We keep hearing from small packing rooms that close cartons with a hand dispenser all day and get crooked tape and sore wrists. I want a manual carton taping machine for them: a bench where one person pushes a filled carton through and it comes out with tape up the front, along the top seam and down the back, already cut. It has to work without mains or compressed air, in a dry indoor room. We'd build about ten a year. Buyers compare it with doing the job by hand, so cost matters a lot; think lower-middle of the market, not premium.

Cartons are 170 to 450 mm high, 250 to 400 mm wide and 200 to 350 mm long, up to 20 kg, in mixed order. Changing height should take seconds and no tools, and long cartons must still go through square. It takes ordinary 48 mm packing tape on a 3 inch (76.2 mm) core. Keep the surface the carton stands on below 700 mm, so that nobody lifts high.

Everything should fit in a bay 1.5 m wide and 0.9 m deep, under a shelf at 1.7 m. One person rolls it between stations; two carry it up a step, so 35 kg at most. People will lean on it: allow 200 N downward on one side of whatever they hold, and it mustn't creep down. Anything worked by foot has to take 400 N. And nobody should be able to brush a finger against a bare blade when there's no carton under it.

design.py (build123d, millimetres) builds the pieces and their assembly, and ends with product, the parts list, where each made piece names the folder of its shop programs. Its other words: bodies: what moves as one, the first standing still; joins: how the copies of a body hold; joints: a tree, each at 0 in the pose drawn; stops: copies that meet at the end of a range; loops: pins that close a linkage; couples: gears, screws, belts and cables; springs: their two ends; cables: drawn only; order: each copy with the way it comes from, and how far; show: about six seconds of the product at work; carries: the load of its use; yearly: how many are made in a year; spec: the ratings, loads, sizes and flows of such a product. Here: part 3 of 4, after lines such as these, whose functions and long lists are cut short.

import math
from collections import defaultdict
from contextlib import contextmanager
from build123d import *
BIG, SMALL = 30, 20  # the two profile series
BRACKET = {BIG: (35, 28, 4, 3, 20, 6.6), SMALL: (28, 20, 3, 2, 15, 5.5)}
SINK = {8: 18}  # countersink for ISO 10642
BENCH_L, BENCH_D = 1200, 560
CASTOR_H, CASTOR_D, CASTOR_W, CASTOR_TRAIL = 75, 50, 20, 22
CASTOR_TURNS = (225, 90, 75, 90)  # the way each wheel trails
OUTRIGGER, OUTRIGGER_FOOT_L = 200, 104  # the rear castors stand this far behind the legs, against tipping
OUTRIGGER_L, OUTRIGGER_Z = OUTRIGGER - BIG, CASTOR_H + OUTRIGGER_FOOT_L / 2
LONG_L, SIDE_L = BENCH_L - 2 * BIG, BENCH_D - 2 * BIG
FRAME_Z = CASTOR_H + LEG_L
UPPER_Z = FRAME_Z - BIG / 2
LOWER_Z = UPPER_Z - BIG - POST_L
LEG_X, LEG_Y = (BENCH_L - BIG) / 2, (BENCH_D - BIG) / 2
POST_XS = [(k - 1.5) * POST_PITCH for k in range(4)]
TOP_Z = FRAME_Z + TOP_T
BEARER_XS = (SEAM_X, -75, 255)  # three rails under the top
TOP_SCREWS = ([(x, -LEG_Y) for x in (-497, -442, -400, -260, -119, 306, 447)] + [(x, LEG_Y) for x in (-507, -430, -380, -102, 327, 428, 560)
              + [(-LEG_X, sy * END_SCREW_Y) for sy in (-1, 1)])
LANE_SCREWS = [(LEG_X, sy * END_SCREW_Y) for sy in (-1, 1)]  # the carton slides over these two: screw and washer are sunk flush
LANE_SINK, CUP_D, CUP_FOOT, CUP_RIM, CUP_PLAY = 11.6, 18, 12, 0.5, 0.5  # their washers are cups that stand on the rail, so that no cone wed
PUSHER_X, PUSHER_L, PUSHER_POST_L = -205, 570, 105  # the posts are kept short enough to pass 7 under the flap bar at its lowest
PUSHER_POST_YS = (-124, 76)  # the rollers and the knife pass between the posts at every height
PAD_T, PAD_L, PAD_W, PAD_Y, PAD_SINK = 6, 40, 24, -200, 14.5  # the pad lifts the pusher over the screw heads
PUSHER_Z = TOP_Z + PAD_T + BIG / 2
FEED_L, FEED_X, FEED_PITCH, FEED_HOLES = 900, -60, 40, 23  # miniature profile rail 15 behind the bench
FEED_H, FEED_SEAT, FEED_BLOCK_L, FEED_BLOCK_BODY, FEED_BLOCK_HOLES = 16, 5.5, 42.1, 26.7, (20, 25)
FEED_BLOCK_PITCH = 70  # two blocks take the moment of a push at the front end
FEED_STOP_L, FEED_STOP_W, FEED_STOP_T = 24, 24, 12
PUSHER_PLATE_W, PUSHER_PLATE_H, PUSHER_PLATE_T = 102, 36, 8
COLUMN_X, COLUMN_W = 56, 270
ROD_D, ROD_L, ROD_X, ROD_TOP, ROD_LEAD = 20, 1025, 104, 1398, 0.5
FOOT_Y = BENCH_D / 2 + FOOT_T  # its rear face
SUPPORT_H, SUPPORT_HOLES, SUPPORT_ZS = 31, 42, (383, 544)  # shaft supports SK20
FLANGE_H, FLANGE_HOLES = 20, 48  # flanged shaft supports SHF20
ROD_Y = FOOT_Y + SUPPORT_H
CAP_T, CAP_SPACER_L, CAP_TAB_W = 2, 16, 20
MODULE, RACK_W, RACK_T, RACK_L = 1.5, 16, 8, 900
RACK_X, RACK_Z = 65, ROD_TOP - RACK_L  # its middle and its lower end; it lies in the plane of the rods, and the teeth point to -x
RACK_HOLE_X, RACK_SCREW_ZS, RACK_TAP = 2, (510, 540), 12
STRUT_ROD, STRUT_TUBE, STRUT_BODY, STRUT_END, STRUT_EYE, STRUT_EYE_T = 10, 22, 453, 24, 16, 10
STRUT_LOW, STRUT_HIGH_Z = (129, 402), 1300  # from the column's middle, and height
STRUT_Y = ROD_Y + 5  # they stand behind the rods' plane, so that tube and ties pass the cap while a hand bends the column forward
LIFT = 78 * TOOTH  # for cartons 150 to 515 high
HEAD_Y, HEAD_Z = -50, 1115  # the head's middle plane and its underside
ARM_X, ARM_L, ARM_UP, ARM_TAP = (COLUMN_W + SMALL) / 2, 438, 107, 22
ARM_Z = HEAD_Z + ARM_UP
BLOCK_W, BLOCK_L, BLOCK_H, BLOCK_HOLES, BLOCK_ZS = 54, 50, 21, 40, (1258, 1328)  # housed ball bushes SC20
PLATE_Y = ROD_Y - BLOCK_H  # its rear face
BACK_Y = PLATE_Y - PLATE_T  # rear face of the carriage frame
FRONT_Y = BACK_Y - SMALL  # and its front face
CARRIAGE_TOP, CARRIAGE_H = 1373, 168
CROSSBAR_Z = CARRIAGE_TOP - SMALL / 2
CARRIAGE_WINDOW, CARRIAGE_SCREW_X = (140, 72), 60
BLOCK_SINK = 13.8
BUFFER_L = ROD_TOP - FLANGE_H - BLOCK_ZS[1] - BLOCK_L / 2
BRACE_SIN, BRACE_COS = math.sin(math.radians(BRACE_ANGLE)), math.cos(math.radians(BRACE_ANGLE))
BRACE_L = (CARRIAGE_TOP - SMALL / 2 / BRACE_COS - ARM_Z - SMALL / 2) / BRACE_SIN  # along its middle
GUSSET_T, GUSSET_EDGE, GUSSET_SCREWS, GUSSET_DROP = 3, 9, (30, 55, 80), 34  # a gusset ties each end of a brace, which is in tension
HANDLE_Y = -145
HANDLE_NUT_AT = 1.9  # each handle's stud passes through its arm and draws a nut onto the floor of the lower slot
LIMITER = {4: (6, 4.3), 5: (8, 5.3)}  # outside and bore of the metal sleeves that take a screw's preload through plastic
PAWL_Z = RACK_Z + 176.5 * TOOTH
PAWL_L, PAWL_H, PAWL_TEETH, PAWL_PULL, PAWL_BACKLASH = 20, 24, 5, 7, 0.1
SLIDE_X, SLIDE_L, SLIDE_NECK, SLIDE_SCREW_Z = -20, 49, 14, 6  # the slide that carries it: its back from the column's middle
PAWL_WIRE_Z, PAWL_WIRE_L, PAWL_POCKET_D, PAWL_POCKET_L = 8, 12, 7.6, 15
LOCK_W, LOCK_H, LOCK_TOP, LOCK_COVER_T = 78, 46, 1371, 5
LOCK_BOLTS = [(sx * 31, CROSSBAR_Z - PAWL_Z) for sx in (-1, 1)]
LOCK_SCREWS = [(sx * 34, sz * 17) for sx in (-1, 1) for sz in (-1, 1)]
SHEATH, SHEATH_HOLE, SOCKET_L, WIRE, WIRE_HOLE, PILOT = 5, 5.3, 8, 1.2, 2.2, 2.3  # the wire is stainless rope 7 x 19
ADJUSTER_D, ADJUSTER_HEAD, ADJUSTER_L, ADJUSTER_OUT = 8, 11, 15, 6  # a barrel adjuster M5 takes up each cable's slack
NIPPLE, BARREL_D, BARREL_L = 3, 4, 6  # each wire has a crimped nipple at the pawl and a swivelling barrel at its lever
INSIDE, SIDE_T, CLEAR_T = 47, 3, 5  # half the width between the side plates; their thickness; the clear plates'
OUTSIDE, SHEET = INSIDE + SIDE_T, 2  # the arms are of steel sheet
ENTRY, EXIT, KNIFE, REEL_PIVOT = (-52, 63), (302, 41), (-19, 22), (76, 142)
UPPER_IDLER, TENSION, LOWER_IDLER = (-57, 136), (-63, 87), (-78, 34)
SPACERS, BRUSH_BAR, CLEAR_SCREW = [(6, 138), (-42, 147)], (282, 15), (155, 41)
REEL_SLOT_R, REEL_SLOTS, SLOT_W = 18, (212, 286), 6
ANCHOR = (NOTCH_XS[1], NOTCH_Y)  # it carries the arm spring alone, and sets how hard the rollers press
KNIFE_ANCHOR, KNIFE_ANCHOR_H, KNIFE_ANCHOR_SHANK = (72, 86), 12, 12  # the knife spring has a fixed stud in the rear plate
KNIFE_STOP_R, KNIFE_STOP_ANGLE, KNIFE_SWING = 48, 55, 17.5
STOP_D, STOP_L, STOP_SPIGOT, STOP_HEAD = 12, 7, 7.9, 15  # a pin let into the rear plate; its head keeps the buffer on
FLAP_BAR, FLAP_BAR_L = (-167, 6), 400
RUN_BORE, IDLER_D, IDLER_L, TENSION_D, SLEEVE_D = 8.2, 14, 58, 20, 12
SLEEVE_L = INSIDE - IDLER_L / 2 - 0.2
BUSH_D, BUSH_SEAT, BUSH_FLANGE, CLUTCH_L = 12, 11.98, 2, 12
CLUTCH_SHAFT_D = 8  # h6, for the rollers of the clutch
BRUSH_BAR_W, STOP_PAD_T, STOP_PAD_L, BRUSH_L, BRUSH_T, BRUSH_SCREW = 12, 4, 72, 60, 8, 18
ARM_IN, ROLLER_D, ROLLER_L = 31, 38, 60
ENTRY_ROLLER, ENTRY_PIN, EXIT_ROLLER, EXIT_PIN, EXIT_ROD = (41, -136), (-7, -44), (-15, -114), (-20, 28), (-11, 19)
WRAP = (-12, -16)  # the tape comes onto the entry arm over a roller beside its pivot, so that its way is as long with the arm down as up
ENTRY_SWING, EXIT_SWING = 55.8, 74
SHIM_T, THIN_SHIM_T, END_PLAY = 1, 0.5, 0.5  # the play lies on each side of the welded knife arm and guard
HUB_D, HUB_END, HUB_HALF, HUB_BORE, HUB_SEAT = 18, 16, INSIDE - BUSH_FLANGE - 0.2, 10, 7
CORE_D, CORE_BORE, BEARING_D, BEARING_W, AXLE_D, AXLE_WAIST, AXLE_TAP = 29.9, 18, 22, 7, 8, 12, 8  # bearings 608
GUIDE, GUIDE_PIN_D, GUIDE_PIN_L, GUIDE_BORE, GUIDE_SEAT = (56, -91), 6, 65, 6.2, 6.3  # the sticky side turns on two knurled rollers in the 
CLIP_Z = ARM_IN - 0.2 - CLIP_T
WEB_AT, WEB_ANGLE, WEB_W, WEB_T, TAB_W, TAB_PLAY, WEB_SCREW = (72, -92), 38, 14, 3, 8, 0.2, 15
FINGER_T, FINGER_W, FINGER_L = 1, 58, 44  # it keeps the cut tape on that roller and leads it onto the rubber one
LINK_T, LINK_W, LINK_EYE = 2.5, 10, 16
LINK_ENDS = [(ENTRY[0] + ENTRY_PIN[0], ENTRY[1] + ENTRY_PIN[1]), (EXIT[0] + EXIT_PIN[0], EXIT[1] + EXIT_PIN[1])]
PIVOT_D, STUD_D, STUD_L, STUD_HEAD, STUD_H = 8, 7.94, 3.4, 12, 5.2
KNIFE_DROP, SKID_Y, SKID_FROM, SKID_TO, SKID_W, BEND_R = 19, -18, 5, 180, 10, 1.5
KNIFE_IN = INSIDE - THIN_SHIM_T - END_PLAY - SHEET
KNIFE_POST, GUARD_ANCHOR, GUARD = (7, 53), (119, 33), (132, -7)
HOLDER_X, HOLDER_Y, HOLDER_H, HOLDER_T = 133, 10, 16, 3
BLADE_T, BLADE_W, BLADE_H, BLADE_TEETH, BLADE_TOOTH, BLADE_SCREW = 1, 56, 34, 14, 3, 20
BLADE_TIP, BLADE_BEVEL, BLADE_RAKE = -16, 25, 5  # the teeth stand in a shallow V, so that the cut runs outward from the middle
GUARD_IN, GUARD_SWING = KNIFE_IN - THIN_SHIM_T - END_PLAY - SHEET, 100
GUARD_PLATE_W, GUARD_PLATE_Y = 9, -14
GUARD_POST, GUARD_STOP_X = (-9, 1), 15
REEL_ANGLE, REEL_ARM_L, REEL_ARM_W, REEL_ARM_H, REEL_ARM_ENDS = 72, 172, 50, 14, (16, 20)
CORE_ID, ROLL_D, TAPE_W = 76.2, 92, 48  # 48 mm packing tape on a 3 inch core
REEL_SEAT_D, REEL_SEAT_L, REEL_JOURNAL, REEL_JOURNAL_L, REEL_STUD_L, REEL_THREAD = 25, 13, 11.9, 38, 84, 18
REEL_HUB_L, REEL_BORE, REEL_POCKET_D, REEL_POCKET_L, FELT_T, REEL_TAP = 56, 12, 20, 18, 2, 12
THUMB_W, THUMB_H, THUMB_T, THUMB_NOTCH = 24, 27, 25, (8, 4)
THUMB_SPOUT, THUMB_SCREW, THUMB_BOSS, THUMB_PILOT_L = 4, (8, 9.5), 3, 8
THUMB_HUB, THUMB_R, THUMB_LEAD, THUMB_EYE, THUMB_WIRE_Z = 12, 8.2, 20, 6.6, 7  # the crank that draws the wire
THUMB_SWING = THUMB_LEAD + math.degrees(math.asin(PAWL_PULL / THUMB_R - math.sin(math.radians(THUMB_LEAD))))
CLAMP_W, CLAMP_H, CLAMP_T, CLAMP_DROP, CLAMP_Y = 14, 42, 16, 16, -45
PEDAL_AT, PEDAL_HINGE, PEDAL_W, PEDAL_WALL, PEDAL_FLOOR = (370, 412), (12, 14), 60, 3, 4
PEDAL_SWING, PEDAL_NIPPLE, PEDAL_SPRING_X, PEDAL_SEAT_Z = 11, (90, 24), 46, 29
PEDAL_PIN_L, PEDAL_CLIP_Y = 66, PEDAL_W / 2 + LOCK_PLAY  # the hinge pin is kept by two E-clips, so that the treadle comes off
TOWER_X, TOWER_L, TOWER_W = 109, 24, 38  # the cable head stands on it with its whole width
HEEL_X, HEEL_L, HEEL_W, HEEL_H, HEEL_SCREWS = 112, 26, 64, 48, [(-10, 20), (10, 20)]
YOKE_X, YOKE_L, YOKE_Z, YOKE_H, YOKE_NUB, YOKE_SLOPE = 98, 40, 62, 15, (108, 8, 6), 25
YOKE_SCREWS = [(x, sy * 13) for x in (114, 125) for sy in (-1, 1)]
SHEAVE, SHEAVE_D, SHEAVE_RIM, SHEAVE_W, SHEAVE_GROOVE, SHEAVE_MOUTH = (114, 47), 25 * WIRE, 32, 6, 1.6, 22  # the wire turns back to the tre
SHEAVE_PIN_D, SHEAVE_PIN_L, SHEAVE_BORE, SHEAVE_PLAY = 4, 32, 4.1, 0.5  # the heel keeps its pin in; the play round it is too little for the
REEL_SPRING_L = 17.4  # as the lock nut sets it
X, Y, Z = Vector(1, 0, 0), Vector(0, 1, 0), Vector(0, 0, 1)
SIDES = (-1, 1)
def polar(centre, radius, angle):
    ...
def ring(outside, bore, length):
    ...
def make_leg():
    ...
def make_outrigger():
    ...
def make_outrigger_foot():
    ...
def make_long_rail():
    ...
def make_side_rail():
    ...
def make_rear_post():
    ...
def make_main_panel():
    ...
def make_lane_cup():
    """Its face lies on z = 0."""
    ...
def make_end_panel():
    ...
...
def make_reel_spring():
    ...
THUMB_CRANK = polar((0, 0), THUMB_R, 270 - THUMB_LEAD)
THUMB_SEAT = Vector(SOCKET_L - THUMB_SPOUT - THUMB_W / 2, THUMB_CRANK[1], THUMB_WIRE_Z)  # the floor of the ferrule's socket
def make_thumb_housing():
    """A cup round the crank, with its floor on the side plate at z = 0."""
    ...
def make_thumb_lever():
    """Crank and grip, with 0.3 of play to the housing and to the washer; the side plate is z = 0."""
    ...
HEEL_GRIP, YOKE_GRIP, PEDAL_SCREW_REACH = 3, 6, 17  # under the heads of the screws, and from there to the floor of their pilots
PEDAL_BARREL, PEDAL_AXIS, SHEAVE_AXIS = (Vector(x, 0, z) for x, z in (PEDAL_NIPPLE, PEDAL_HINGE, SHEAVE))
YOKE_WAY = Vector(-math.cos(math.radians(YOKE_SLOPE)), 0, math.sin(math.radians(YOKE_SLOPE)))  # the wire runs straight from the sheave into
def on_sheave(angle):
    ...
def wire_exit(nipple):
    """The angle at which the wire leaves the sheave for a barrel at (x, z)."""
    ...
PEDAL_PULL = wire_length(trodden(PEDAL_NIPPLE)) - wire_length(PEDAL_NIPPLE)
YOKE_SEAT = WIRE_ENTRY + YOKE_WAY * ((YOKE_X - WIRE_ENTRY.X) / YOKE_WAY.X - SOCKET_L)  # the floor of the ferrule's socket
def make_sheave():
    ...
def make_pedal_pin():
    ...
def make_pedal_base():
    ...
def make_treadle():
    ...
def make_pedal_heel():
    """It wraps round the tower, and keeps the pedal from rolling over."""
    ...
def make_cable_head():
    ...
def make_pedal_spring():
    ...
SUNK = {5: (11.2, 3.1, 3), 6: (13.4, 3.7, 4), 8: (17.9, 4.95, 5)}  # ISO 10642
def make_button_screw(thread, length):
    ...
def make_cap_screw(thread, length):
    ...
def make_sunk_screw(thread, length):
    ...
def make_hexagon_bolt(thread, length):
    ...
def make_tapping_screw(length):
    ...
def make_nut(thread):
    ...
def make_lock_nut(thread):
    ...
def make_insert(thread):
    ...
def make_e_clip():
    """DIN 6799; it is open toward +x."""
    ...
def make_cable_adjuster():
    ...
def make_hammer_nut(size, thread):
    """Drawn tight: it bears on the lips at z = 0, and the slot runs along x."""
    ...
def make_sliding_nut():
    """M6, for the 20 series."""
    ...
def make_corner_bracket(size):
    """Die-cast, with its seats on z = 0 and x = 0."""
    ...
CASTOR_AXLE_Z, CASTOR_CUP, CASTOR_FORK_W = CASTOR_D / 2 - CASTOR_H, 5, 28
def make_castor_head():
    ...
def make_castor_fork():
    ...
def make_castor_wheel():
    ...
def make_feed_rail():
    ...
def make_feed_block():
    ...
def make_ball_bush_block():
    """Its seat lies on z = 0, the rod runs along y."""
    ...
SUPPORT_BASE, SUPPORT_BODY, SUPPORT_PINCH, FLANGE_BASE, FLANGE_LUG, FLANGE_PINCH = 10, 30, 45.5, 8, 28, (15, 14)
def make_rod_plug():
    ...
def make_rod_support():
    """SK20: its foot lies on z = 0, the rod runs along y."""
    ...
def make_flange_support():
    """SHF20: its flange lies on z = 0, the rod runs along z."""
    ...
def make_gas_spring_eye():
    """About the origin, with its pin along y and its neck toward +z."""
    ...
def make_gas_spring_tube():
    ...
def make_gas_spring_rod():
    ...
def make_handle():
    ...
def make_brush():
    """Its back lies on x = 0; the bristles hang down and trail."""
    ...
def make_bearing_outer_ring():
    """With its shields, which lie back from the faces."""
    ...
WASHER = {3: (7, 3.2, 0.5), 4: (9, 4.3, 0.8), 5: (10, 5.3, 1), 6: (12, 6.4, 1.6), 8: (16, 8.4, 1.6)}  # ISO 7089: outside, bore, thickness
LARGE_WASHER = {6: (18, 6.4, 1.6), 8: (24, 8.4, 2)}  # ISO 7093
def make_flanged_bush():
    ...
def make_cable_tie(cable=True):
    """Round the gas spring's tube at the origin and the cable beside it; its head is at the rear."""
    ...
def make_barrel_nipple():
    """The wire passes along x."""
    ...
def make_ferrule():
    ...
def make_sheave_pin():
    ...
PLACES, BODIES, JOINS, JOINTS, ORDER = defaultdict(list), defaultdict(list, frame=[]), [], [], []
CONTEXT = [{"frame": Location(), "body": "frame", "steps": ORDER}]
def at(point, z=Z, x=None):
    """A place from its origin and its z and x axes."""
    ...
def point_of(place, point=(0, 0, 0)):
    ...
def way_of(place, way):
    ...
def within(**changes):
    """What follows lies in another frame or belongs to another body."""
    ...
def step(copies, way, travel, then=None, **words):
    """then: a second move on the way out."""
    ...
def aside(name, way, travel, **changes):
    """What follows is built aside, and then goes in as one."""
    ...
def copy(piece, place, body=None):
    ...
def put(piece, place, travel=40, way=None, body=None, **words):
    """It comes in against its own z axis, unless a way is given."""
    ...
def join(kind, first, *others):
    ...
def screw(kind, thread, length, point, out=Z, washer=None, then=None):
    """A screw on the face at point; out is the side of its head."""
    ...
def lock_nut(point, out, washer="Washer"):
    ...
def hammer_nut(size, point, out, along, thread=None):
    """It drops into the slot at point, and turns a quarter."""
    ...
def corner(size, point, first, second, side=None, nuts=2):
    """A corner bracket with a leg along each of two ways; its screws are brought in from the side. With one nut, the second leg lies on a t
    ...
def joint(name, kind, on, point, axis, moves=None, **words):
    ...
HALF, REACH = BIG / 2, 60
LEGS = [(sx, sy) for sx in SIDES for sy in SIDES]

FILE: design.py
def lay_bench():
    for sx in SIDES:
        put("Leg", at((sx * LEG_X, -LEG_Y, CASTOR_H)), 60, X * sx)
        for z in (LOWER_Z, UPPER_Z):
            put("Side rail", at((sx * LEG_X, -SIDE_L / 2, z), Y), 60, X * sx)
        put("Leg", at((sx * LEG_X, LEG_Y, CASTOR_H)), 60, X * sx)
        if sx < 0:
            for sy in SIDES:
                for z in (LOWER_Z, UPPER_Z):
                    put("Long rail", at((-LONG_L / 2, sy * LEG_Y, z), X), 60, Y * sy)
    for sx, sy in LEGS:
        corner(BIG, (sx * LONG_L / 2, sy * LEG_Y, UPPER_Z - HALF), X * -sx, -Z, Y * sy * REACH)
        corner(BIG, (sx * LONG_L / 2, sy * LEG_Y, LOWER_Z + HALF), X * -sx, Z, Y * sy * REACH)
        corner(BIG, (sx * LEG_X, sy * SIDE_L / 2, UPPER_Z - HALF), Y * -sy, -Z, X * sx * REACH)
        corner(BIG, (sx * LEG_X, sy * SIDE_L / 2, LOWER_Z + HALF), Y * -sy, Z, X * sx * REACH)
    for sx in SIDES:
        corner(BIG, (sx * LONG_L / 2, SIDE_L / 2, LOWER_Z), X * -sx, -Y, -Z * LOWER_Z)
    for x in POST_XS:
        put("Rear post", at((x, LEG_Y, LOWER_Z + HALF)), 60, Y)
        for sx in SIDES:
            corner(BIG, (x + sx * HALF, LEG_Y, LOWER_Z + HALF), X * sx, Z, Y * REACH)
        corner(BIG, (x + math.copysign(HALF, x), LEG_Y, UPPER_Z - HALF), X * math.copysign(1, x), -Z, Y * REACH)
    for x in BEARER_XS:
        put("Side rail", at((x, -SIDE_L / 2, UPPER_Z), Y), 60, Z)
        for sy in SIDES:
            corner(BIG, (x + HALF, sy * SIDE_L / 2, UPPER_Z), X, Y * -sy, Z * REACH)
    for sx in SIDES:
        put("Outrigger", at((sx * LEG_X, LEG_Y + HALF, OUTRIGGER_Z), Y), 60, Y)
        put("Outrigger foot", at((sx * LEG_X, LEG_Y + OUTRIGGER, CASTOR_H)), 60, Y)
        for sz in SIDES:
            for y, way in ((LEG_Y + HALF, Y), (LEG_Y + HALF + OUTRIGGER_L, -Y)):
                corner(BIG, (sx * LEG_X, y, OUTRIGGER_Z + sz * HALF), way, Z * sz, X * sx * REACH)
    for k, ((sx, sy), turn) in enumerate(zip(LEGS, CASTOR_TURNS), 1):
        stem = Location((sx * LEG_X, sy * LEG_Y + (OUTRIGGER if sy > 0 else 0), CASTOR_H), (0, 0, turn))
        axle = stem * Location((CASTOR_TRAIL, 0, CASTOR_AXLE_Z), (90, 0, 0))
        step([copy("Castor head", stem), copy("Castor fork", stem, f"swivel {k}"), copy("Castor wheel", axle, f"wheel {k}")], -Z, 30)
        joint(f"swivel {k}", "hinge", "frame", stem.position, Z)
        joint(f"wheel {k}", "hinge", f"swivel {k}", axle.position, way_of(axle, Z))
    for x, y in TOP_SCREWS:
        hammer_nut(BIG, (x, y, FRAME_Z), Z, X if abs(y) == LEG_Y else Y)
    for x, y in LANE_SCREWS:
        hammer_nut(BIG, (x, y, FRAME_Z), Z, Y, 5)
    put("Main panel", at((0, 0, FRAME_Z)))
    put("End panel", at((0, 0, FRAME_Z)))
    for x, y in TOP_SCREWS:
        screw("Black screw", 6, 14, (x, y, TOP_Z), washer="Large washer")
    for x, y in LANE_SCREWS:
        put("Lane cup", at((x, y, TOP_Z), -Z), 15, Z)
        screw("Black sunk screw", 5, 12, (x, y, TOP_Z - (LANE_SINK - SUNK[5][0]) / 2))


# ---------------------------------------------------------------- pusher
REAR = BENCH_D / 2
FEED_RANGE = [FEED_X + s * (FEED_L - FEED_BLOCK_L - FEED_BLOCK_PITCH) / 2 - PUSHER_X for s in SIDES]


def lay_pusher():
    screws = [FEED_X + (k - (FEED_HOLES - 1) / 2) * FEED_PITCH for k in range(0, FEED_HOLES, 2)]
    for x in screws:
        hammer_nut(BIG, (x, REAR, UPPER_Z), Y, X, 3)
    put("Feed rail", at((FEED_X, REAR, UPPER_Z), Y))
    for x in screws:
        screw("Cap screw", 3, 12, (x, REAR + FEED_SEAT, UPPER_Z), Y)
    for sx in SIDES:
        put("Feed block", at((PUSHER_X + sx * FEED_BLOCK_PITCH / 2, REAR, UPPER_Z), Y), FEED_L, X * sx, "pusher")
    for sx in SIDES:
        seat = Vector(FEED_X + sx * (FEED_L + FEED_STOP_L) / 2, REAR, UPPER_Z)
        hammer_nut(BIG, seat, Y, X)
        put("Feed stop", at(seat, Y))
        screw("Cap screw", 6, 20, seat + Y * FEED_STOP_T, Y, "Large washer")
    back = REAR + FEED_H
    with aside("pusher", Z, 80, body="pusher"):
        put("Pusher rail", at((PUSHER_X, back, PUSHER_Z), -Y))
        for y, sy in zip(PUSHER_POST_YS, SIDES):
            put("Pusher post", at((PUSHER_X, y, PUSHER_Z + HALF)))
            corner(BIG, (PUSHER_X, y + sy * HALF, PUSHER_Z + HALF), Y * sy, Z)
        seat = Vector(PUSHER_X, PAD_Y, PUSHER_Z - HALF)
        hammer_nut(BIG, seat, -Z, Y)
        put("Glide pad", at(seat, -Z, Y))
        screw("Sunk screw", 6, 12, seat - Z * (PAD_T - (PAD_SINK - SUNK[6][0]) / 2), -Z)
        put("Pusher plate", at((PUSHER_X, back, UPPER_Z), Y, -X))
        screw("Sunk screw", 8, 25, (PUSHER_X, back + PUSHER_PLATE_T - (SINK[8] - SUNK[8][0]) / 2, PUSHER_Z), Y)
        corner(BIG, (PUSHER_X - HALF, back, PUSHER_Z), -Y, -X, Z * REACH, nuts=1)
    with within(body="pusher"):
        for x, z in PUSHER_SCREWS:
            screw("Button screw", 3, 12, (PUSHER_X + x, back + PUSHER_PLATE_T, UPPER_Z + z), Y, "Washer")
    joint("feed", "slide", "frame", (PUSHER_X, REAR + FEED_H / 2, UPPER_Z), X, "pusher", range=FEED_RANGE)


# ---------------------------------------------------------------- column
RODS = [COLUMN_X + sx * ROD_X for sx in SIDES]


def lay_column():
    for x, z in FOOT_BOLTS:
        hammer_nut(BIG, (COLUMN_X + x, REAR, z), Y, Z)
    put("Foot plate", at((COLUMN_X, FOOT_Y, 0), -Y), 40, Y)
    for x, z in FOOT_BOLTS:
        screw("Cap screw", 6, 20, (COLUMN_X + x, FOOT_Y, z), Y, "Washer")
    for x, z in CAP_SCREWS:
        put("Cap spacer", at((COLUMN_X + x, FOOT_Y, z), Y))
    put("Foot cap", at((COLUMN_X, FOOT_Y + CAP_SPACER_L + CAP_T, 0), -Y), 40, Y)
    for x, z in CAP_SCREWS:
        screw("Button screw", 5, 30, (COLUMN_X + x, FOOT_Y + CAP_SPACER_L + CAP_T, z), Y, "Washer")
    put("Middle standoff", at((RACK_BOLT_X, FOOT_Y, STANDOFF_Z), Y))
    put("Rack", at((RACK_X, ROD_Y, RACK_Z)), 40, Y)
    for z in RACK_SCREW_ZS:
        screw("Cap screw", 5, 45, (RACK_BOLT_X, ROD_Y + RACK_T / 2, z), Y)
    for x, sx in zip(RODS, SIDES):
        supports = []
        for z in SUPPORT_ZS:
            supports.append(put("Rod support", at((x, FOOT_Y, z), Y, X * -sx), 60))
            for k in SIDES:
                screw("Cap screw", 6, 20, (x + k * SUPPORT_HOLES / 2, FOOT_Y + SUPPORT_BASE, z), Y)
        rod = put("Guide rod", at((x, ROD_Y, ROD_TOP - ROD_L)), 250)
        join("clamp", rod, *supports)
        join("press", rod, put("Rod plug", at((x, ROD_Y, ROD_TOP - ROD_L), -Z), 20))
        for z in SUPPORT_ZS:
            screw("Cap screw", 5, 25, (x - sx * SUPPORT_BODY / 2, FOOT_Y + SUPPORT_PINCH, z), X * -sx)


def lay_column_top():
    for k, x in enumerate(RODS, 1):
        join("press", put("Top buffer", at((x, ROD_Y, ROD_TOP - FLANGE_H - BUFFER_L)), 70), f"Guide rod-{k}")
    with aside("top bar", Z, 40):
        put("Top bar", at((COLUMN_X - COLUMN_W / 2, ROD_Y, ROD_TOP + SMALL / 2), X))
        for k, x in enumerate(RODS, 1):
            bolts = [Vector(x + s * FLANGE_HOLES / 2, ROD_Y, ROD_TOP) for s in SIDES]
            for bolt in bolts:
                hammer_nut(SMALL, bolt, -Z, X)
            join("clamp", put("Flange support", at((x, ROD_Y, ROD_TOP), -Z, -X)), f"Guide rod-{k}")
            for bolt in bolts:
                screw("Cap screw", 5, 14, bolt - Z * FLANGE_BASE, -Z, "Washer")
    screw("Button screw", 4, 30, (RACK_BOLT_X, ROD_Y, ROD_TOP + SMALL), washer="Thick washer")
    for x in RODS:
        screw("Cap screw", 5, 25, (x - FLANGE_LUG / 2, ROD_Y + FLANGE_PINCH[0], ROD_TOP - FLANGE_PINCH[1]), -X)


# ---------------------------------------------------------------- carriage
FRAME_Y = FRONT_Y + SMALL / 2
BRACE_WAY = Vector(0, BRACE_COS, BRACE_SIN)


def lay_brace(sx):
    foot = Vector(COLUMN_X + sx * ARM_X, FRONT_Y - BRACE_L * BRACE_COS, ARM_Z + SMALL / 2)
    put("Brace", at(foot, BRACE_WAY, Vector(0, -BRACE_SIN, BRACE_COS)), 40, X * sx)
    for piece, end, (in_brace, in_frame), slot in (("Lower gusset", foot, LOWER_GUSSET, Y), ("Upper gusset", foot + BRACE_WAY * BRACE_L, UPPER_GUSSET, Z)):
        face = end + X * sx * SMALL / 2
        seats = [(face + Vector(0, *point), along) for points, along in ((in_brace, BRACE_WAY), (in_frame, slot)) for point in points]
        for seat, along in seats:
            hammer_nut(SMALL, seat, X * sx, along)
        put(piece, at(face + X * (sx - 1) * GUSSET_T / 2, X), 20, X * sx)
        for seat, _ in seats:
            screw("Button screw", 5, 8, seat + X * sx * GUSSET_T, X * sx)

def lay_carriage():
    with aside("carriage", Z, 260, body="carriage"):
        put("Carriage plate", at((COLUMN_X, PLATE_Y, 0), -Y))
        for x in RODS:
            for z in BLOCK_ZS:
                put("Ball bush block", at((x, PLATE_Y, z), Y))
        for x, z in BLOCK_DATUMS:
            screw("Sunk screw", 6, 16, (COLUMN_X + x, BACK_Y + (BLOCK_SINK - SUNK[6][0]) / 2, z), -Y)
        for x, z in BLOCK_SCREWS:
            screw("Button screw", 6, 16, (COLUMN_X + x, BACK_Y, z), -Y)
        with aside("cross bar", -Y, 40):
            put("Cross bar", at((COLUMN_X - COLUMN_W / 2, FRAME_Y, CROSSBAR_Z), X))
            for sx in SIDES:
                hammer_nut(SMALL, (COLUMN_X + sx * CARRIAGE_SCREW_X, BACK_Y, CROSSBAR_Z), Y, X)
                put("Upright", at((COLUMN_X + sx * ARM_X, FRAME_Y, CARRIAGE_Z)), 40, X * sx)
                corner(SMALL, (COLUMN_X + sx * COLUMN_W / 2, FRAME_Y, CARRIAGE_TOP - SMALL), X * -sx, -Z)
                for z in (CROSSBAR_Z, STRUT_HIGH_Z):
                    hammer_nut(SMALL, (COLUMN_X + sx * ARM_X, BACK_Y, z), Y, Z)
        for x, z in FRAME_SCREWS:
            screw("Cap screw", 5, 12, (COLUMN_X + x, PLATE_Y, z), Y, "Washer")
        for sx in SIDES:
            put("Arm", at((COLUMN_X + sx * ARM_X, FRONT_Y, ARM_Z), -Y))
            screw("Cap screw", 5, 45, (COLUMN_X + sx * ARM_X, PLATE_Y, ARM_Z), Y)
            lay_brace(sx)
        for x, _ in LOCK_BOLTS:
            hammer_nut(SMALL, (COLUMN_X + x, FRONT_Y, CROSSBAR_Z), -Y, X)
    joint("lift", "slide", "frame", (COLUMN_X, ROD_Y, sum(BLOCK_ZS) / 2), Z, "carriage", range=[-LIFT, 0], after={"pedal": PEDAL_SWING, "pawl": PEDAL_PULL},
          holds_by=["Pawl-1", "Rack-1"])


LOCK = at((COLUMN_X, BACK_Y, PAWL_Z), -Y)


def lay_pawl():
    with within(frame=LOCK, body="carriage"):
        with aside("pawl housing", Z, 80):
            housing = put("Pawl housing", at((0, 0, 0)))
            for s in SIDES:
                seat = Vector(-LOCK_W / 2, s * PAWL_WIRE_Z, LOCK_WIRE_Z)
                join("press", housing, put("Insert M5x8", at(seat, -X), 15))  # it is melted in
                put("Nut M5", at(seat, -X), 15)
                put("Cable adjuster", at(seat - X * ADJUSTER_OUT, -X), 25)
        with aside("pawl", Z, 80, body="pawl"):
            put("Pawl slide", at((0, 0, 0)))
            put("Pawl", at((PAWL_BACK, 0, RACK_FACE - RACK_T / 2), Y), 20, -Z)
            for s in SIDES:
                put("Tapping screw 2.9x16", at((PAWL_BACK + SLIDE_NECK / 2, s * SLIDE_SCREW_Z, RACK_FACE - RACK_T), -Z))
                put("Wire nipple", at((SLIDE_X + PAWL_WIRE_L, s * PAWL_WIRE_Z, LOCK_WIRE_Z), X), SLIDE_L)
            put("Pawl spring", at((SLIDE_X - PAWL_PULL, 0, LOCK_WIRE_Z), X), 30, -X, "carriage")
        put("Pawl cover", at((0, 0, SMALL)))
        for x, y in LOCK_SCREWS:
            put("Limiter M4x25", at((x, y, 0)))
            screw("Black screw", 4, 35, (x, y, SMALL + LOCK_COVER_T))
        for x, y in LOCK_BOLTS:
            put("Limiter M5x5", at((x, y, SMALL)), 15)
            screw("Black screw", 5, 10, (x, y, SMALL + LOCK_COVER_T))
        joint("pawl", "slide", "carriage", (SLIDE_X, 0, LOCK_WIRE_Z), -X, range=[0, PAWL_PULL])


STRUTS = [(Vector(COLUMN_X + sx * STRUT_LOW[0], STRUT_Y, STRUT_LOW[1]), Vector(COLUMN_X + sx * ARM_X, STRUT_Y, STRUT_HIGH_Z)) for sx in SIDES]
TIES = [("Cable tie", (455, 195)), ("Spare tie", (175,))]  # on the left and on the right gas spring, from its upper eye


def lay_struts():
    for k, ((low, high), (tie, drops)) in enumerate(zip(STRUTS, TIES), 1):
        up = (high - low).normalized()
        put("Foot pin", at((low.X, FOOT_Y, low.Z), Y), 50)
        put("Strut pin", at((high.X, PLATE_Y, high.Z), Y), 50, body="carriage")
        with aside(f"gas spring {k}", Y, 40, body=f"strut rod {k}"):
            step([copy("Gas spring tube", at(high, -up), f"strut {k}"), copy("Gas spring rod", at(low, up))], Y, 40)
            join("press", put("Bump stop", at(low + up * STRUT_END, up), 80, -up), f"Gas spring rod-{k}")
            put("Gas spring eye", at(low, up), 20, -up)
            put("Gas spring eye", at(high, -up), 20, up, f"strut {k}")
        screw("Cap screw", 5, 55, (low.X, STRUT_PIN_END, low.Z), Y, "Thick washer")
        with within(body="carriage"):
            screw("Cap screw", 5, 45, (high.X, STRUT_PIN_END, high.Z), Y, "Thick washer")
        joint(f"strut {k}", "hinge", "carriage", high, Y)
        # Each gas spring pushes out with 55 to 72 N after its seal's friction; against the 80 N that move with the carriage, 30 N or more are left to raise it.
        joint(f"strut rod {k}", "slide", f"strut {k}", low, up, range=[0, STRUT_L - STRUT_SHUT])
        for drop in drops:
            join("tie", put(tie, at(high - up * drop, up, up.cross(Y)), body=f"strut {k}", in_place="tied"), f"Gas spring tube-{k}")


# ---------------------------------------------------------------- taping head
HEAD = Location((0, HEAD_Y, HEAD_Z), (90, 0, 0))
KNIFE_FRAME = HEAD * Location((*KNIFE, 0), (0, 0, -KNIFE_DROP))
GUARD_FRAME = KNIFE_FRAME * Pos(*GUARD)


def locked(into, length, point, out):
    """An M4 screw that holds a pivot: it is set with thread locker."""
    join("glue", screw("Button screw", 4, length, point, out), into)


def lay_roller(name, point):
    """Tyre, core, bearings and axle; the axle and inner rings belong to the arm."""
    with aside(name, -Y, 80):
        core = put("Roller core", at((*point, 0)), body=name)
        join("glue", core, put("Roller tyre", at((*point, -ROLLER_L / 2)), 70, body=name))
        axle = f"Roller axle-{len(PLACES['Roller axle']) + 1}"
        for s in SIDES:
            seat = at((*point, s * (ROLLER_L / 2 - BEARING_W)), Z * s)
            outer, inner = copy("Bearing outer ring", seat, name), copy("Bearing inner ring", seat)
            step([outer, inner], Z * s, 20)
            join("press", core, outer)
            join("press", axle, inner)
            if s < 0:
                put("Roller axle", at((*point, 0)), 70)
        for s in SIDES:
            put("Shim ring", at((*point, s * ROLLER_L / 2), Z * s), 10)
    for s in SIDES:
        locked(axle, 8, (*point, s * (ARM_IN + SHEET)), Z * s)
    joint(name, "hinge", CONTEXT[-1]["body"], (*point, 0), Z)


def lay_arm(name, cheek, cross_piece, cross_place, roller):
    """About its pivot: a hub and a cross piece welded between two cheeks, two bushes and the roller."""
    rear = put(cheek, at((0, 0, -ARM_IN - SHEET)))
    hub, cross = put("Arm hub", at((0, 0, 0))), put(cross_piece, cross_place, 20, Z)
    front = put(cheek, at((0, 0, ARM_IN)))
    for welded in (hub, cross):
        join("weld", welded, rear, front)
    for s in SIDES:
        join("press", hub, put("Flanged bush", at((0, 0, s * HUB_HALF), Z * s), 15))
    lay_roller(name, roller)


def stud(point, out):
    """A pivot stud that stands on the face at point; out is the side of its head."""
    return put("Pivot stud", at(Vector(point) + out * STUD_H, -out), 15, out)


def link_stud(pin):
    locked(stud((*pin, -ARM_IN - SHEET), -Z), 6, (*pin, -ARM_IN), Z)


def lay_guide_roller(name, point):
    put("Guide roller", at((*point, -IDLER_L / 2)), 40, -X, f"{name} roller")
    pin = put("Guide pin", at((*point, 0)), 70, body=f"{name} pin")
    for s in SIDES:
        join("snap", put("E-clip", at((*point, s * CLIP_Z), Z * s), 20, -X, f"{name} pin"), pin)
    joint(f"{name} pin", "hinge", "entry arm", (*point, 0), Z)
    joint(f"{name} roller", "hinge", f"{name} pin", (*point, 0), Z)


def lay_arms():
    with aside("roller arms", Z, 120):
        with within(frame=HEAD * Pos(*ENTRY), body="entry arm"):
            web = Location((*WEB_AT, 0), (0, 0, WEB_ANGLE)) * Location((0, -WEB_T / 2, 0), (-90, 0, 0))
            lay_arm("entry roller", "Entry cheek", "Entry web", web, ENTRY_ROLLER)
            put("Tape finger", web * Pos(0, 0, WEB_T), 5)
            for s in SIDES:
                put("Button screw M3x4", web * Pos(0, s * WEB_SCREW, WEB_T + FINGER_T), 10)
            lay_guide_roller("guide", GUIDE)
            lay_guide_roller("wrap", WRAP)
            put("Thin shim ring", at((*ENTRY_PIN, -ARM_IN - SHEET), -Z), 10)
        along = Vector(LINK_ENDS[1]) - Vector(LINK_ENDS[0])
        put("Arm link", at((*LINK_ENDS[0], -ARM_IN - SHEET - (STUD_L + THIN_SHIM_T - LINK_T) / 2), -Z, along), 20, body="link")
        with within(frame=HEAD * Pos(*ENTRY), body="entry arm"):
            link_stud(ENTRY_PIN)
        with within(frame=HEAD * Pos(*EXIT), body="exit arm"):
            with aside("exit arm", Z, 60):
                lay_arm("exit roller", "Exit cheek", "Spring rod", at((*EXIT_ROD, 0)), EXIT_ROLLER)
                put("Thin shim ring", at((*EXIT_PIN, -ARM_IN - SHEET), -Z), 10)
            link_stud(EXIT_PIN)
    # the carton swings the entry arm; the exit arm's spring brings it back through the link
    joint("entry arm", "hinge", "carriage", (*ENTRY, 0), Z, range=[0, ENTRY_SWING], holds_by="load")
    joint("link", "hinge", "entry arm", (*LINK_ENDS[0], -ARM_IN - SHEET - STUD_L / 2), Z)
    joint("exit arm", "hinge", "carriage", (*EXIT, 0), Z, range=[-EXIT_SWING, 0])


def lay_guard():
    with aside("guard", -Y, 60, frame=GUARD_FRAME, body="guard"):
        plate = put("Guard plate", at((0, GUARD_PLATE_Y, 0), Y))
        ears = [put("Guard ear", at((0, 0, z)), 20, Z * s) for s, z in ((-1, -GUARD_IN - SHEET), (1, GUARD_IN))]
        join("weld", plate, *ears)
        join("weld", ears[1], put("Guard post", at((*GUARD_POST, GUARD_IN), -Z), 10))
        with within(body="knife"):
            studs = [stud((0, 0, s * KNIFE_IN), Z * -s) for s in SIDES]
            for s in SIDES:
                put("Thin shim ring", at((0, 0, s * (KNIFE_IN - THIN_SHIM_T)), Z * s), 10)
    for s, pivot in zip(SIDES, studs):
        locked(pivot, 6, (*GUARD, s * (KNIFE_IN + SHEET)), Z * s)
    joint("guard", "hinge", "knife", (*GUARD, 0), Z, range=[0, GUARD_SWING])


def lay_spring(piece, hooks, body):
    start, end = spring_ends(hooks)
    along = (end - start).normalized()
    with within(frame=HEAD):
        put(piece, at(start, along), 40, Z.cross(along) * math.copysign(1, along.X), body)


def lay_knife():
    """Returns its studs: the rear pivot and the front pivot."""
    with aside("knife", -Y, 130, frame=KNIFE_FRAME, body="knife"):
        rear = put("Rear knife cheek", at((0, 0, -KNIFE_IN)))
        join("weld", rear, put("Knife post", at((*KNIFE_POST, -KNIFE_IN)), 10))
        holder = put("Blade holder", at((HOLDER_X, HOLDER_Y, 0), X, Y), 20, Z)
        front = put("Front knife cheek", at((0, 0, KNIFE_IN)), 20)
        join("weld", holder, rear, front)
        join("weld", front, *[put("Spring post", at((*point, KNIFE_IN), -Z), 10) for point in (GUARD_ANCHOR, GUARD_STOP)])
        put("Blade", at((HOLDER_X + HOLDER_T, BLADE_TIP, 0), X, -Z), 15)
        for s in SIDES:
            screw("Button screw", 3, 4, (HOLDER_X + HOLDER_T + BLADE_T, HOLDER_Y, s * BLADE_SCREW), X)
        lay_guard()
        lay_spring("Guard spring", GUARD_HOOKS, "knife")
        with within(frame=HEAD, body="carriage"):
            studs = [stud((*KNIFE, s * INSIDE), Z * -s) for s in SIDES]
            for s in SIDES:
                put("Thin shim ring", at((*KNIFE, s * (INSIDE - THIN_SHIM_T)), Z * s), 10)
    joint("knife", "hinge", "carriage", (*KNIFE, 0), Z, range=[0, KNIFE_SWING])
    return studs


def lay_knife_stop():
    with aside("knife stop", Z, 120):
        seat = at((*KNIFE_STOP, STOP_L - INSIDE), -Z)
        join("press", put("Stop pin", seat), put("Knife buffer", seat * Pos(0, 0, STOP_HEAD_T), 20, -Z))
    screw("Button screw", 5, 10, (*KNIFE_STOP, -OUTSIDE), -Z, "Washer")


def lay_tape_rollers():
    for name, point in (("upper idler", UPPER_IDLER), ("tension roller", TENSION), ("lower idler", LOWER_IDLER)):
        put("Shaft sleeve", at((*point, -INSIDE)), 100)
        if point == TENSION:
            with aside(name, Z, 100, body=name):
                roller = put("Tension roller", at((*point, -IDLER_L / 2)))
                for piece, s in (("Roller clutch", -1), ("Plain bush", 1)):
                    join("press", roller, put(piece, at((*point, s * (IDLER_L / 2 - CLUTCH_L)), Z * s), 20))
        else:
            put("Tape idler", at((*point, -IDLER_L / 2)), 100, body=name)
        put("Shaft sleeve", at((*point, INSIDE - SLEEVE_L)))
        joint(name, "hinge", "carriage", (*point, 0), Z)


def plate_screws(s):
    """Into the ends of the shafts and spacers."""
    for point in (EXIT, UPPER_IDLER, *SPACERS):
        screw("Button screw", 5, 12, (*point, s * OUTSIDE), Z * s)
    screw("Hexagon bolt", 5, 12, (*TENSION, s * OUTSIDE), Z * s)
    for point in (ENTRY, BRUSH_BAR):
        screw("Black screw", 5, 16, (*point, s * (OUTSIDE + CLEAR_T)), Z * s)
    screw("Hexagon bolt", 5, 16, (*LOWER_IDLER, s * (OUTSIDE + CLEAR_T)), Z * s, "Washer")


REEL_WAY = Vector(polar((0, 0), 1, REEL_ANGLE))
REEL = Vector(REEL_PIVOT) + REEL_WAY * REEL_ARM_L
REEL_BASE = SHEET - INSIDE
REEL_HUB_Z = REEL_BASE + REEL_SEAT_L + FELT_T
REEL_SPRING_Z = REEL_HUB_Z + REEL_HUB_L - REEL_POCKET_L + WASHER[8][2]


def lay_reel():
    put("Reel stud", at(REEL + Z * REEL_BASE))
    screw("Button screw", 6, 12, REEL - Z * INSIDE, -Z)
    put("Felt ring", at(REEL + Z * (REEL_HUB_Z - FELT_T)), 90)
    with aside("reel hub", Z, 90, frame=HEAD * Pos(REEL + Z * REEL_HUB_Z), body="reel"):
        put("Reel hub", at((0, 0, 0)))
        leaves = [put("Reel leaf", seat, 15) for seat in LEAF_SEATS]
        for seat in LEAF_SEATS:
            for x in LEAF_HOLES:
                put("Tapping screw 2.9x9.5", seat * Pos(x, 0, LEAF_T), 15)
    put("Washer M8", at(REEL + Z * (REEL_SPRING_Z - WASHER[8][2])), 50)
    put("Reel spring", at(REEL + Z * REEL_SPRING_Z), 50)
    put("Large washer M8", at(REEL + Z * (REEL_SPRING_Z + REEL_SPRING_L)), 20)
    put("Lock nut M8", at(REEL + Z * (REEL_SPRING_Z + REEL_SPRING_L + LARGE_WASHER[8][2])), 20)
    roll = put("Tape roll", at(REEL - Z * TAPE_W / 2), 80, body="reel")
    for leaf in leaves:
        join("clamp", leaf, roll)
    joint("reel", "hinge", "carriage", REEL, Z, holds_by=["Felt ring-1", "Reel hub-1"])


HANGS = [("Button screw", RIGHT_HANG, -Y, OUTSIDE, SIDE_T), ("Black screw", LEFT_HANG, -Y, OUTSIDE + CLEAR_T, CLEAR_T), ("Black screw", FLAP_SCREW, Y, OUTSIDE + CLEAR_T, CLEAR_T)]


def hang_seats(hangs):
    """Where the brackets on the head's sides meet a profile: the point, and the way out of its slot."""
    reach = BRACKET[SMALL][4]
    return [(Vector(*point, s * (face + reach)) - way * reach, way) for _, point, way, face, _ in hangs for s in SIDES]


def lay_side(s, plate):
    """A side plate with its clear plate and brackets."""
    put(plate, at((0, 0, s * (INSIDE + SIDE_T / 2) - SIDE_T / 2)))
    put("Clear plate", at((0, 0, s * (OUTSIDE + CLEAR_T / 2) - CLEAR_T / 2)), 20, Z * s)
    for point in CLEAR_HOLES:
        put("Limiter M5x5", at((*point, s * OUTSIDE), Z * s), 15)
    screw("Black screw", 5, 16, (*CLEAR_SCREW, s * (OUTSIDE + CLEAR_T)), Z * s)
    lock_nut((*CLEAR_SCREW, s * INSIDE), Z * -s)
    for kind, point, way, face, wall in HANGS:
        seat = Vector(*point, s * face)
        put(f"Corner bracket {SMALL}", at(seat - way * BRACKET[SMALL][4], way, Z * s), 30, Z * s)
        screw(kind, 5, 16, seat + Z * s * BRACKET[SMALL][2], Z * s)
        lock_nut(seat - Z * s * wall, Z * -s)


THUMB = HEAD * Pos(*REEL_PIVOT, OUTSIDE)


def lay_thumb_release():
    with within(frame=THUMB):
        put("Thumb housing", at((0, 0, 0)), 30)
        put("Tapping screw 2.9x9.5", at((*THUMB_SCREW, -SIDE_T), -Z), 15)
        put("Limiter M5x25", at((0, 0, 0)), 30)
        put("Black ferrule", at(THUMB_SEAT, -X), 20)
        with aside("thumb lever", Z, 30, body="thumb lever"):
            put("Thumb lever", at((0, 0, 0)))
            put("Barrel nipple", at((*THUMB_CRANK, THUMB_WIRE_Z)), 15, -Z)
        screw("Button screw", 5, 40, (0, 0, THUMB_T), washer="Washer")
        lock_nut((0, 0, -SIDE_T), -Z)
        joint("thumb lever", "hinge", "carriage", (0, 0, THUMB_T / 2), Z, range=[0, THUMB_SWING])


def lay_head():
    with within(frame=HEAD, body="carriage"):
        for seat, way in hang_seats(HANGS[:2]):
            hammer_nut(SMALL, seat, way, Z)
        with aside("head", -Y, 400):
            lay_side(-1, "Rear plate")
            put("Reel arm", at((*REEL_PIVOT, -INSIDE), Z, REEL_WAY))
            for along, washer in ((0, "Thick washer"), (-REEL_SLOT_R, "Washer")):
                seat = Vector(REEL_PIVOT) + REEL_WAY * along
                screw("Button screw", 5, 16, seat - Z * OUTSIDE, -Z, "Washer")
                lock_nut(seat + Z * REEL_BASE, Z, washer)
            for piece, points in (("Head shaft", SHAFTS), ("Clutch shaft", [TENSION]), ("Head spacer", SPACERS), ("Brush bar", [BRUSH_BAR])):
                for point in points:
                    put(piece, at((*point, -INSIDE)))
            put("Spring anchor", at((*ANCHOR, -INSIDE)))
            screw("Button screw", 5, 12, (*ANCHOR, -OUTSIDE), -Z)
            put("Knife anchor", at((*KNIFE_ANCHOR, -INSIDE)))
            lock_nut((*KNIFE_ANCHOR, -OUTSIDE), -Z)
            plate_screws(-1)
            lay_tape_rollers()
            lay_arms()
            join("glue", "Brush bar-1", put("Stop pad", at((BRUSH_BAR[0] - BRUSH_BAR_W / 2, BRUSH_BAR[1], 0), -X, Z), 100, Z))
            rear_pivot, front_pivot = lay_knife()
            locked(rear_pivot, 8, (*KNIFE, -OUTSIDE), -Z)
            lay_knife_stop()
            lay_spring("Arm spring", ARM_HOOKS, "carriage")
            lay_spring("Knife spring", KNIFE_HOOKS, "carriage")
            with aside("front side", Z, 60):
                lay_side(1, "Front plate")
                lay_thumb_release()
            plate_screws(1)
            locked(front_pivot, 8, (*KNIFE, OUTSIDE), Z)
            put("Brush", at((BRUSH_BAR[0] + BRUSH_BAR_W / 2, BRUSH_BAR[1], 0)), 40, X)
            for s in SIDES:
                screw("Button screw", 4, 16, (BRUSH_BAR[0] + BRUSH_BAR_W / 2 + BRUSH_T, BRUSH_BAR[1], s * BRUSH_SCREW), X)
        with aside("flap bar", -Y, 40):
            put("Flap bar", at((*FLAP_BAR, -FLAP_BAR_L / 2)))
            for seat, way in hang_seats(HANGS[2:]):
                hammer_nut(SMALL, seat, way, Z)
        for seat, way in hang_seats(HANGS):
            screw("Button screw", 5, 8, seat + way * BRACKET[SMALL][2], way, then=Z * math.copysign(2 * REACH, seat.Z))
        lay_reel()


CLAMP = at((COLUMN_X - ARM_X - SMALL / 2, CLAMP_Y, ARM_Z), -X, -Y)


def lay_handles():
    with within(body="carriage"):
        for sx in SIDES:
            seat = Vector(COLUMN_X + sx * ARM_X, HANDLE_Y, ARM_Z + SMALL / 2)
            put("Sliding nut", at(seat - Z * (SMALL - HANDLE_NUT_AT), -Z, Y), 40, -Y)
            put("Handle", at(seat))
        hammer_nut(SMALL, CLAMP.position, -X, Y)
        put("Cable clamp", CLAMP)
        screw("Black screw", 5, 20, point_of(CLAMP, (0, 0, CLAMP_T)), -X)
        join("press", "Cable clamp-1", put("Insert M4x5", CLAMP * Pos(0, -CLAMP_DROP, CLAMP_T), 15))  # it is melted in
        put("Black screw M4x12", CLAMP * Pos(0, -CLAMP_DROP, (CLAMP_T + SHEATH) / 2 + 12), 20)


# ---------------------------------------------------------------- pedal
PEDAL = Pos(*PEDAL_AT)
PEDAL_WIRE = (on_sheave(wire_exit(PEDAL_NIPPLE)) - PEDAL_BARREL).normalized()


def lay_pedal():
    with aside("pedal", Y, 100, frame=PEDAL):
        put("Pedal base", at((0, 0, 0)))
        put("Sheave", at(SHEAVE_AXIS - Y * SHEAVE_W / 2, Y), 30, -X, "sheave")
        put("Sheave pin", at(SHEAVE_AXIS + Y * (TOWER_W / 2 - SHEAVE_PIN_L), Y))
        put("Pedal spring", at((PEDAL_SPRING_X, 0, PEDAL_FLOOR)))
        put("Treadle", at((0, 0, 0)), 70, body="treadle")
        put("Barrel nipple", at(PEDAL_BARREL, Y, PEDAL_WIRE), body="treadle")
        pin = put("Pedal pin", at(PEDAL_AXIS, -Y), 70)
        for s in SIDES:
            join("snap", put("E-clip", at(PEDAL_AXIS + Y * s * PEDAL_CLIP_Y, Y * s), 20, -X), pin)
        put("Pedal heel", at((HEEL_X, 0, 0)), 40, X)
        for y, z in HEEL_SCREWS:
            put("Tapping screw 2.9x16", at((TOWER_X + TOWER_L + HEEL_GRIP, y, z), X))
        put("Cable head", at((YOKE_X, 0, YOKE_Z)))
        for x, y in YOKE_SCREWS:
            put("Tapping screw 2.9x16", at((x, y, YOKE_Z + YOKE_GRIP)))
        put("Ferrule", at(YOKE_SEAT, YOKE_WAY), 20)
        joint("pedal", "hinge", "frame", PEDAL_AXIS, Y, "treadle", range=[0, PEDAL_SWING])
        joint("sheave", "hinge", "frame", SHEAVE_AXIS, Y)


for lay in (lay_bench, lay_pusher, lay_column, lay_carriage, lay_pawl, lay_column_top, lay_struts, lay_head, lay_handles, lay_pedal):
    lay()


def copies(piece, shape):
    return [place * shape for place in PLACES[piece]]


if __name__ == "__main__":
    assembly = Compound(children=[
        *copies("Leg", make_leg()),  # Leg
        *copies("Outrigger", make_outrigger()),  # Outrigger
        *copies("Outrigger foot", make_outrigger_foot()),  # Outrigger foot
        *copies("Side rail", make_side_rail()),  # Side rail
        *copies("Long rail", make_long_rail()),  # Long rail
        *copies("Corner bracket 30", make_corner_bracket(BIG)),  # Corner bracket 30
        *copies("Rear post", make_rear_post()),  # Rear post
        *copies("Castor head", make_castor_head()),  # Castor head
        *copies("Castor fork", make_castor_fork()),  # Castor fork
        *copies("Castor wheel", make_castor_wheel()),  # Castor wheel
        *copies("Main panel", make_main_panel()),  # Main panel
        *copies("End panel", make_end_panel()),  # End panel
        *copies("Lane cup", make_lane_cup()),  # Lane cup
        *copies("Feed rail", make_feed_rail()),  # Feed rail
        *copies("Feed block", make_feed_block()),  # Feed block
        *copies("Feed stop", make_feed_stop()),  # Feed stop
        *copies("Pusher rail", make_pusher_rail()),  # Pusher rail
        *copies("Pusher post", make_pusher_post()),  # Pusher post
        *copies("Glide pad", make_glide_pad()),  # Glide pad
        *copies("Pusher plate", make_pusher_plate()),  # Pusher plate
        *copies("Middle standoff", make_middle_standoff()),  # Middle standoff
        *copies("Foot plate", make_foot_plate()),  # Foot plate
        *copies("Foot cap", make_foot_cap()),  # Foot cap
        *copies("Cap spacer", ring(10, 5.3, CAP_SPACER_L)),  # Cap spacer
        *copies("Rack", make_rack()),  # Rack
        *copies("Rod support", make_rod_support()),  # Rod support
        *copies("Guide rod", make_guide_rod()),  # Guide rod
        *copies("Rod plug", make_rod_plug()),  # Rod plug
        *copies("Carriage plate", make_carriage_plate()),  # Carriage plate
        *copies("Ball bush block", make_ball_bush_block()),  # Ball bush block
        *copies("Top bar", make_top_bar()),  # Top bar
        *copies("Cross bar", make_cross_bar()),  # Cross bar
        *copies("Upright", make_upright()),  # Upright
        *copies("Corner bracket 20", make_corner_bracket(SMALL)),  # Corner bracket 20
        *copies("Arm", make_arm()),  # Arm
        *copies("Brace", make_brace()),  # Brace
        *copies("Lower gusset", make_lower_gusset()),  # Lower gusset
        *copies("Upper gusset", make_upper_gusset()),  # Upper gusset
        *copies("Pawl housing", make_pawl_housing()),  # Pawl housing
        *copies("Insert M5x8", make_insert(5)),  # Insert M5x8
        *copies("Nut M5", make_nut(5)),  # Nut M5
        *copies("Cable adjuster", make_cable_adjuster()),  # Cable adjuster
        *copies("Pawl", make_pawl()),  # Pawl
        *copies("Pawl slide", make_pawl_slide()),  # Pawl slide
        *copies("Pawl spring", make_pawl_spring()),  # Pawl spring
        *copies("Pawl cover", make_pawl_cover()),  # Pawl cover
        *copies("Top buffer", make_top_buffer()),  # Top buffer
        *copies("Flange support", make_flange_support()),  # Flange support
        *copies("Strut pin", make_strut_pin()),  # Strut pin
        *copies("Foot pin", make_foot_pin()),  # Foot pin
        *copies("Gas spring tube", make_gas_spring_tube()),  # Gas spring tube
        *copies("Gas spring rod", make_gas_spring_rod()),  # Gas spring rod
        *copies("Bump stop", make_bump_stop()),  # Bump stop
        *copies("Gas spring eye", make_gas_spring_eye()),  # Gas spring eye
        *copies("Cable tie", make_cable_tie()),  # Cable tie
        *copies("Spare tie", make_cable_tie(cable=False)),  # Spare tie
        *copies("Rear plate", make_rear_plate()),  # Rear plate
        *copies("Clear plate", make_clear_plate()),  # Clear plate
        *copies("Reel arm", make_reel_arm()),  # Reel arm
        *copies("Head shaft", make_head_shaft()),  # Head shaft
        *copies("Clutch shaft", make_clutch_shaft()),  # Clutch shaft
        *copies("Head spacer", make_head_spacer()),  # Head spacer
        *copies("Brush bar", make_brush_bar()),  # Brush bar
        *copies("Spring anchor", make_spring_anchor()),  # Spring anchor
        *copies("Knife anchor", make_knife_anchor()),  # Knife anchor
        *copies("Shaft sleeve", make_shaft_sleeve()),  # Shaft sleeve
        *copies("Tape idler", make_tape_idler()),  # Tape idler
        *copies("Tension roller", make_tension_roller()),  # Tension roller
        *copies("Roller clutch", ring(BUSH_D, CLUTCH_SHAFT_D + 0.03, CLUTCH_L)),  # Roller clutch
        *copies("Plain bush", ring(BUSH_D, CLUTCH_SHAFT_D + 0.04, CLUTCH_L)),  # Plain bush
        *copies("Entry cheek", make_entry_cheek()),  # Entry cheek
        *copies("Arm hub", make_arm_hub()),  # Arm hub
        *copies("Entry web", make_entry_web()),  # Entry web
        *copies("Flanged bush", make_flanged_bush()),  # Flanged bush
        *copies("Roller core", make_roller_core()),  # Roller core
        *copies("Roller tyre", make_roller_tyre()),  # Roller tyre
        *copies("Roller axle", make_roller_axle()),  # Roller axle
        *copies("Bearing outer ring", make_bearing_outer_ring()),  # Bearing outer ring
        *copies("Bearing inner ring", ring(12.5, AXLE_D, BEARING_W)),  # Bearing inner ring
        *copies("Shim ring", ring(14, 8, SHIM_T)),  # Shim ring
        *copies("Tape finger", make_tape_finger()),  # Tape finger
        *copies("Guide roller", make_guide_roller()),  # Guide roller
        *copies("Guide pin", make_guide_pin()),  # Guide pin
        *copies("E-clip", make_e_clip()),  # E-clip

        *copies("Thin shim ring", ring(14, 8, THIN_SHIM_T)),  # Thin shim ring
        *copies("Arm link", make_arm_link()),  # Arm link
        *copies("Pivot stud", make_pivot_stud()),  # Pivot stud
        *copies("Exit cheek", make_exit_cheek()),  # Exit cheek
        *copies("Spring rod", make_spring_rod()),  # Spring rod
        *copies("Stop pad", make_stop_pad()),  # Stop pad
        *copies("Rear knife cheek", make_rear_knife_cheek()),  # Rear knife cheek
        *copies("Blade holder", make_blade_holder()),  # Blade holder
        *copies("Front knife cheek", make_front_knife_cheek()),  # Front knife cheek
        *copies("Knife post", make_knife_post()),  # Knife post
        *copies("Spring post", make_spring_post()),  # Spring post
        *copies("Blade", make_blade()),  # Blade
        *copies("Guard plate", make_guard_plate()),  # Guard plate
        *copies("Guard ear", make_guard_ear()),  # Guard ear
        *copies("Guard post", make_guard_post()),  # Guard post
        *copies("Guard spring", make_guard_spring()),  # Guard spring
        *copies("Arm spring", make_arm_spring()),  # Arm spring
        *copies("Knife spring", make_knife_spring()),  # Knife spring
        *copies("Stop pin", make_stop_pin()),  # Stop pin
        *copies("Knife buffer", make_knife_buffer()),  # Knife buffer
        *copies("Front plate", make_front_plate()),  # Front plate
        *copies("Thumb lever", make_thumb_lever()),  # Thumb lever
        *copies("Wire nipple", ring(NIPPLE, WIRE, NIPPLE)),  # Wire nipple
        *copies("Barrel nipple", make_barrel_nipple()),  # Barrel nipple
        *copies("Thumb housing", make_thumb_housing()),  # Thumb housing
        *copies("Brush", make_brush()),  # Brush
        *copies("Flap bar", make_flap_bar()),  # Flap bar
        *copies("Reel stud", make_reel_stud()),  # Reel stud
        *copies("Felt ring", make_felt_ring()),  # Felt ring
        *copies("Reel hub", make_reel_hub()),  # Reel hub
        *copies("Reel leaf", make_reel_leaf()),  # Reel leaf
        *copies("Reel spring", make_reel_spring()),  # Reel spring
        *copies("Tape roll", ring(ROLL_D, CORE_ID, TAPE_W)),  # Tape roll
        *copies("Sliding nut", make_sliding_nut()),  # Sliding nut
        *copies("Handle", make_handle()),  # Handle
        *copies("Cable clamp", make_cable_clamp()),  # Cable clamp
        *copies("Insert M4x5", make_insert(4)),  # Insert M4x5
        *copies("Pedal base", make_pedal_base()),  # Pedal base
        *copies("Sheave", make_sheave()),  # Sheave
        *copies("Sheave pin", make_sheave_pin()),  # Sheave pin
        *copies("Pedal spring", make_pedal_spring()),  # Pedal spring
        *copies("Treadle", make_treadle()),  # Treadle
        *copies("Pedal pin", make_pedal_pin()),  # Pedal pin
        *copies("Pedal heel", make_pedal_heel()),  # Pedal heel
        *copies("Cable head", make_cable_head()),  # Cable head
        *copies("Ferrule", make_ferrule()),  # Ferrule
        *copies("Black ferrule", make_ferrule()),  # Black ferrule
        *copies("Black screw M4x12", make_button_screw(4, 12)),  # Black screw M4x12
        *copies("Black screw M4x35", make_button_screw(4, 35)),  # Black screw M4x35
        *copies("Black screw M5x10", make_button_screw(5, 10)),  # Black screw M5x10
        *copies("Black screw M5x16", make_button_screw(5, 16)),  # Black screw M5x16
        *copies("Black screw M5x20", make_button_screw(5, 20)),  # Black screw M5x20
        *copies("Black screw M6x14", make_button_screw(6, 14)),  # Black screw M6x14
        *copies("Black sunk screw M5x12", make_sunk_screw(5, 12)),  # Black sunk screw M5x12
        *copies("Button screw M3x4", make_button_screw(3, 4)),  # Button screw M3x4
        *copies("Button screw M3x12", make_button_screw(3, 12)),  # Button screw M3x12
        *copies("Button screw M4x6", make_button_screw(4, 6)),  # Button screw M4x6
        *copies("Button screw M4x8", make_button_screw(4, 8)),  # Button screw M4x8
        *copies("Button screw M4x16", make_button_screw(4, 16)),  # Button screw M4x16
        *copies("Button screw M4x30", make_button_screw(4, 30)),  # Button screw M4x30
        *copies("Button screw M5x8", make_button_screw(5, 8)),  # Button screw M5x8
        *copies("Button screw M5x10", make_button_screw(5, 10)),  # Button screw M5x10
        *copies("Button screw M5x12", make_button_screw(5, 12)),  # Button screw M5x12
        *copies("Button screw M5x16", make_button_screw(5, 16)),  # Button screw M5x16
        *copies("Button screw M5x30", make_button_screw(5, 30)),  # Button screw M5x30
        *copies("Button screw M5x40", make_button_screw(5, 40)),  # Button screw M5x40
        *copies("Button screw M6x12", make_button_screw(6, 12)),  # Button screw M6x12
        *copies("Button screw M6x16", make_button_screw(6, 16)),  # Button screw M6x16
        *copies("Cap screw M3x12", make_cap_screw(3, 12)),  # Cap screw M3x12
        *copies("Cap screw M5x12", make_cap_screw(5, 12)),  # Cap screw M5x12
        *copies("Cap screw M5x14", make_cap_screw(5, 14)),  # Cap screw M5x14
        *copies("Cap screw M5x25", make_cap_screw(5, 25)),  # Cap screw M5x25
        *copies("Cap screw M5x45", make_cap_screw(5, 45)),  # Cap screw M5x45
        *copies("Cap screw M5x55", make_cap_screw(5, 55)),  # Cap screw M5x55
        *copies("Cap screw M6x12", make_cap_screw(6, 12)),  # Cap screw M6x12
        *copies("Cap screw M6x20", make_cap_screw(6, 20)),  # Cap screw M6x20
        *copies("Hammer nut 20 M5", make_hammer_nut(SMALL, 5)),  # Hammer nut 20 M5
        *copies("Hammer nut 30 M3", make_hammer_nut(BIG, 3)),  # Hammer nut 30 M3
        *copies("Hammer nut 30 M5", make_hammer_nut(BIG, 5)),  # Hammer nut 30 M5
        *copies("Hammer nut 30 M6", make_hammer_nut(BIG, 6)),  # Hammer nut 30 M6
        *copies("Hexagon bolt M5x12", make_hexagon_bolt(5, 12)),  # Hexagon bolt M5x12
        *copies("Hexagon bolt M5x16", make_hexagon_bolt(5, 16)),  # Hexagon bolt M5x16
        *copies("Large washer M6", ring(*LARGE_WASHER[6])),  # Large washer M6
        *copies("Large washer M8", ring(*LARGE_WASHER[8])),  # Large washer M8
        *copies("Limiter M4x25", ring(*LIMITER[4], SMALL + LOCK_COVER_T)),  # Limiter M4x25
        *copies("Limiter M5x5", ring(*LIMITER[5], CLEAR_T)),  # Limiter M5x5
        *copies("Limiter M5x25", ring(*LIMITER[5], THUMB_T)),  # Limiter M5x25
        *copies("Lock nut M5", make_lock_nut(5)),  # Lock nut M5
        *copies("Lock nut M8", make_lock_nut(8)),  # Lock nut M8
        *copies("Sunk screw M6x12", make_sunk_screw(6, 12)),  # Sunk screw M6x12
        *copies("Sunk screw M6x16", make_sunk_screw(6, 16)),  # Sunk screw M6x16
        *copies("Sunk screw M8x25", make_sunk_screw(8, 25)),  # Sunk screw M8x25
        *copies("Tapping screw 2.9x9.5", make_tapping_screw(9.5)),  # Tapping screw 2.9x9.5
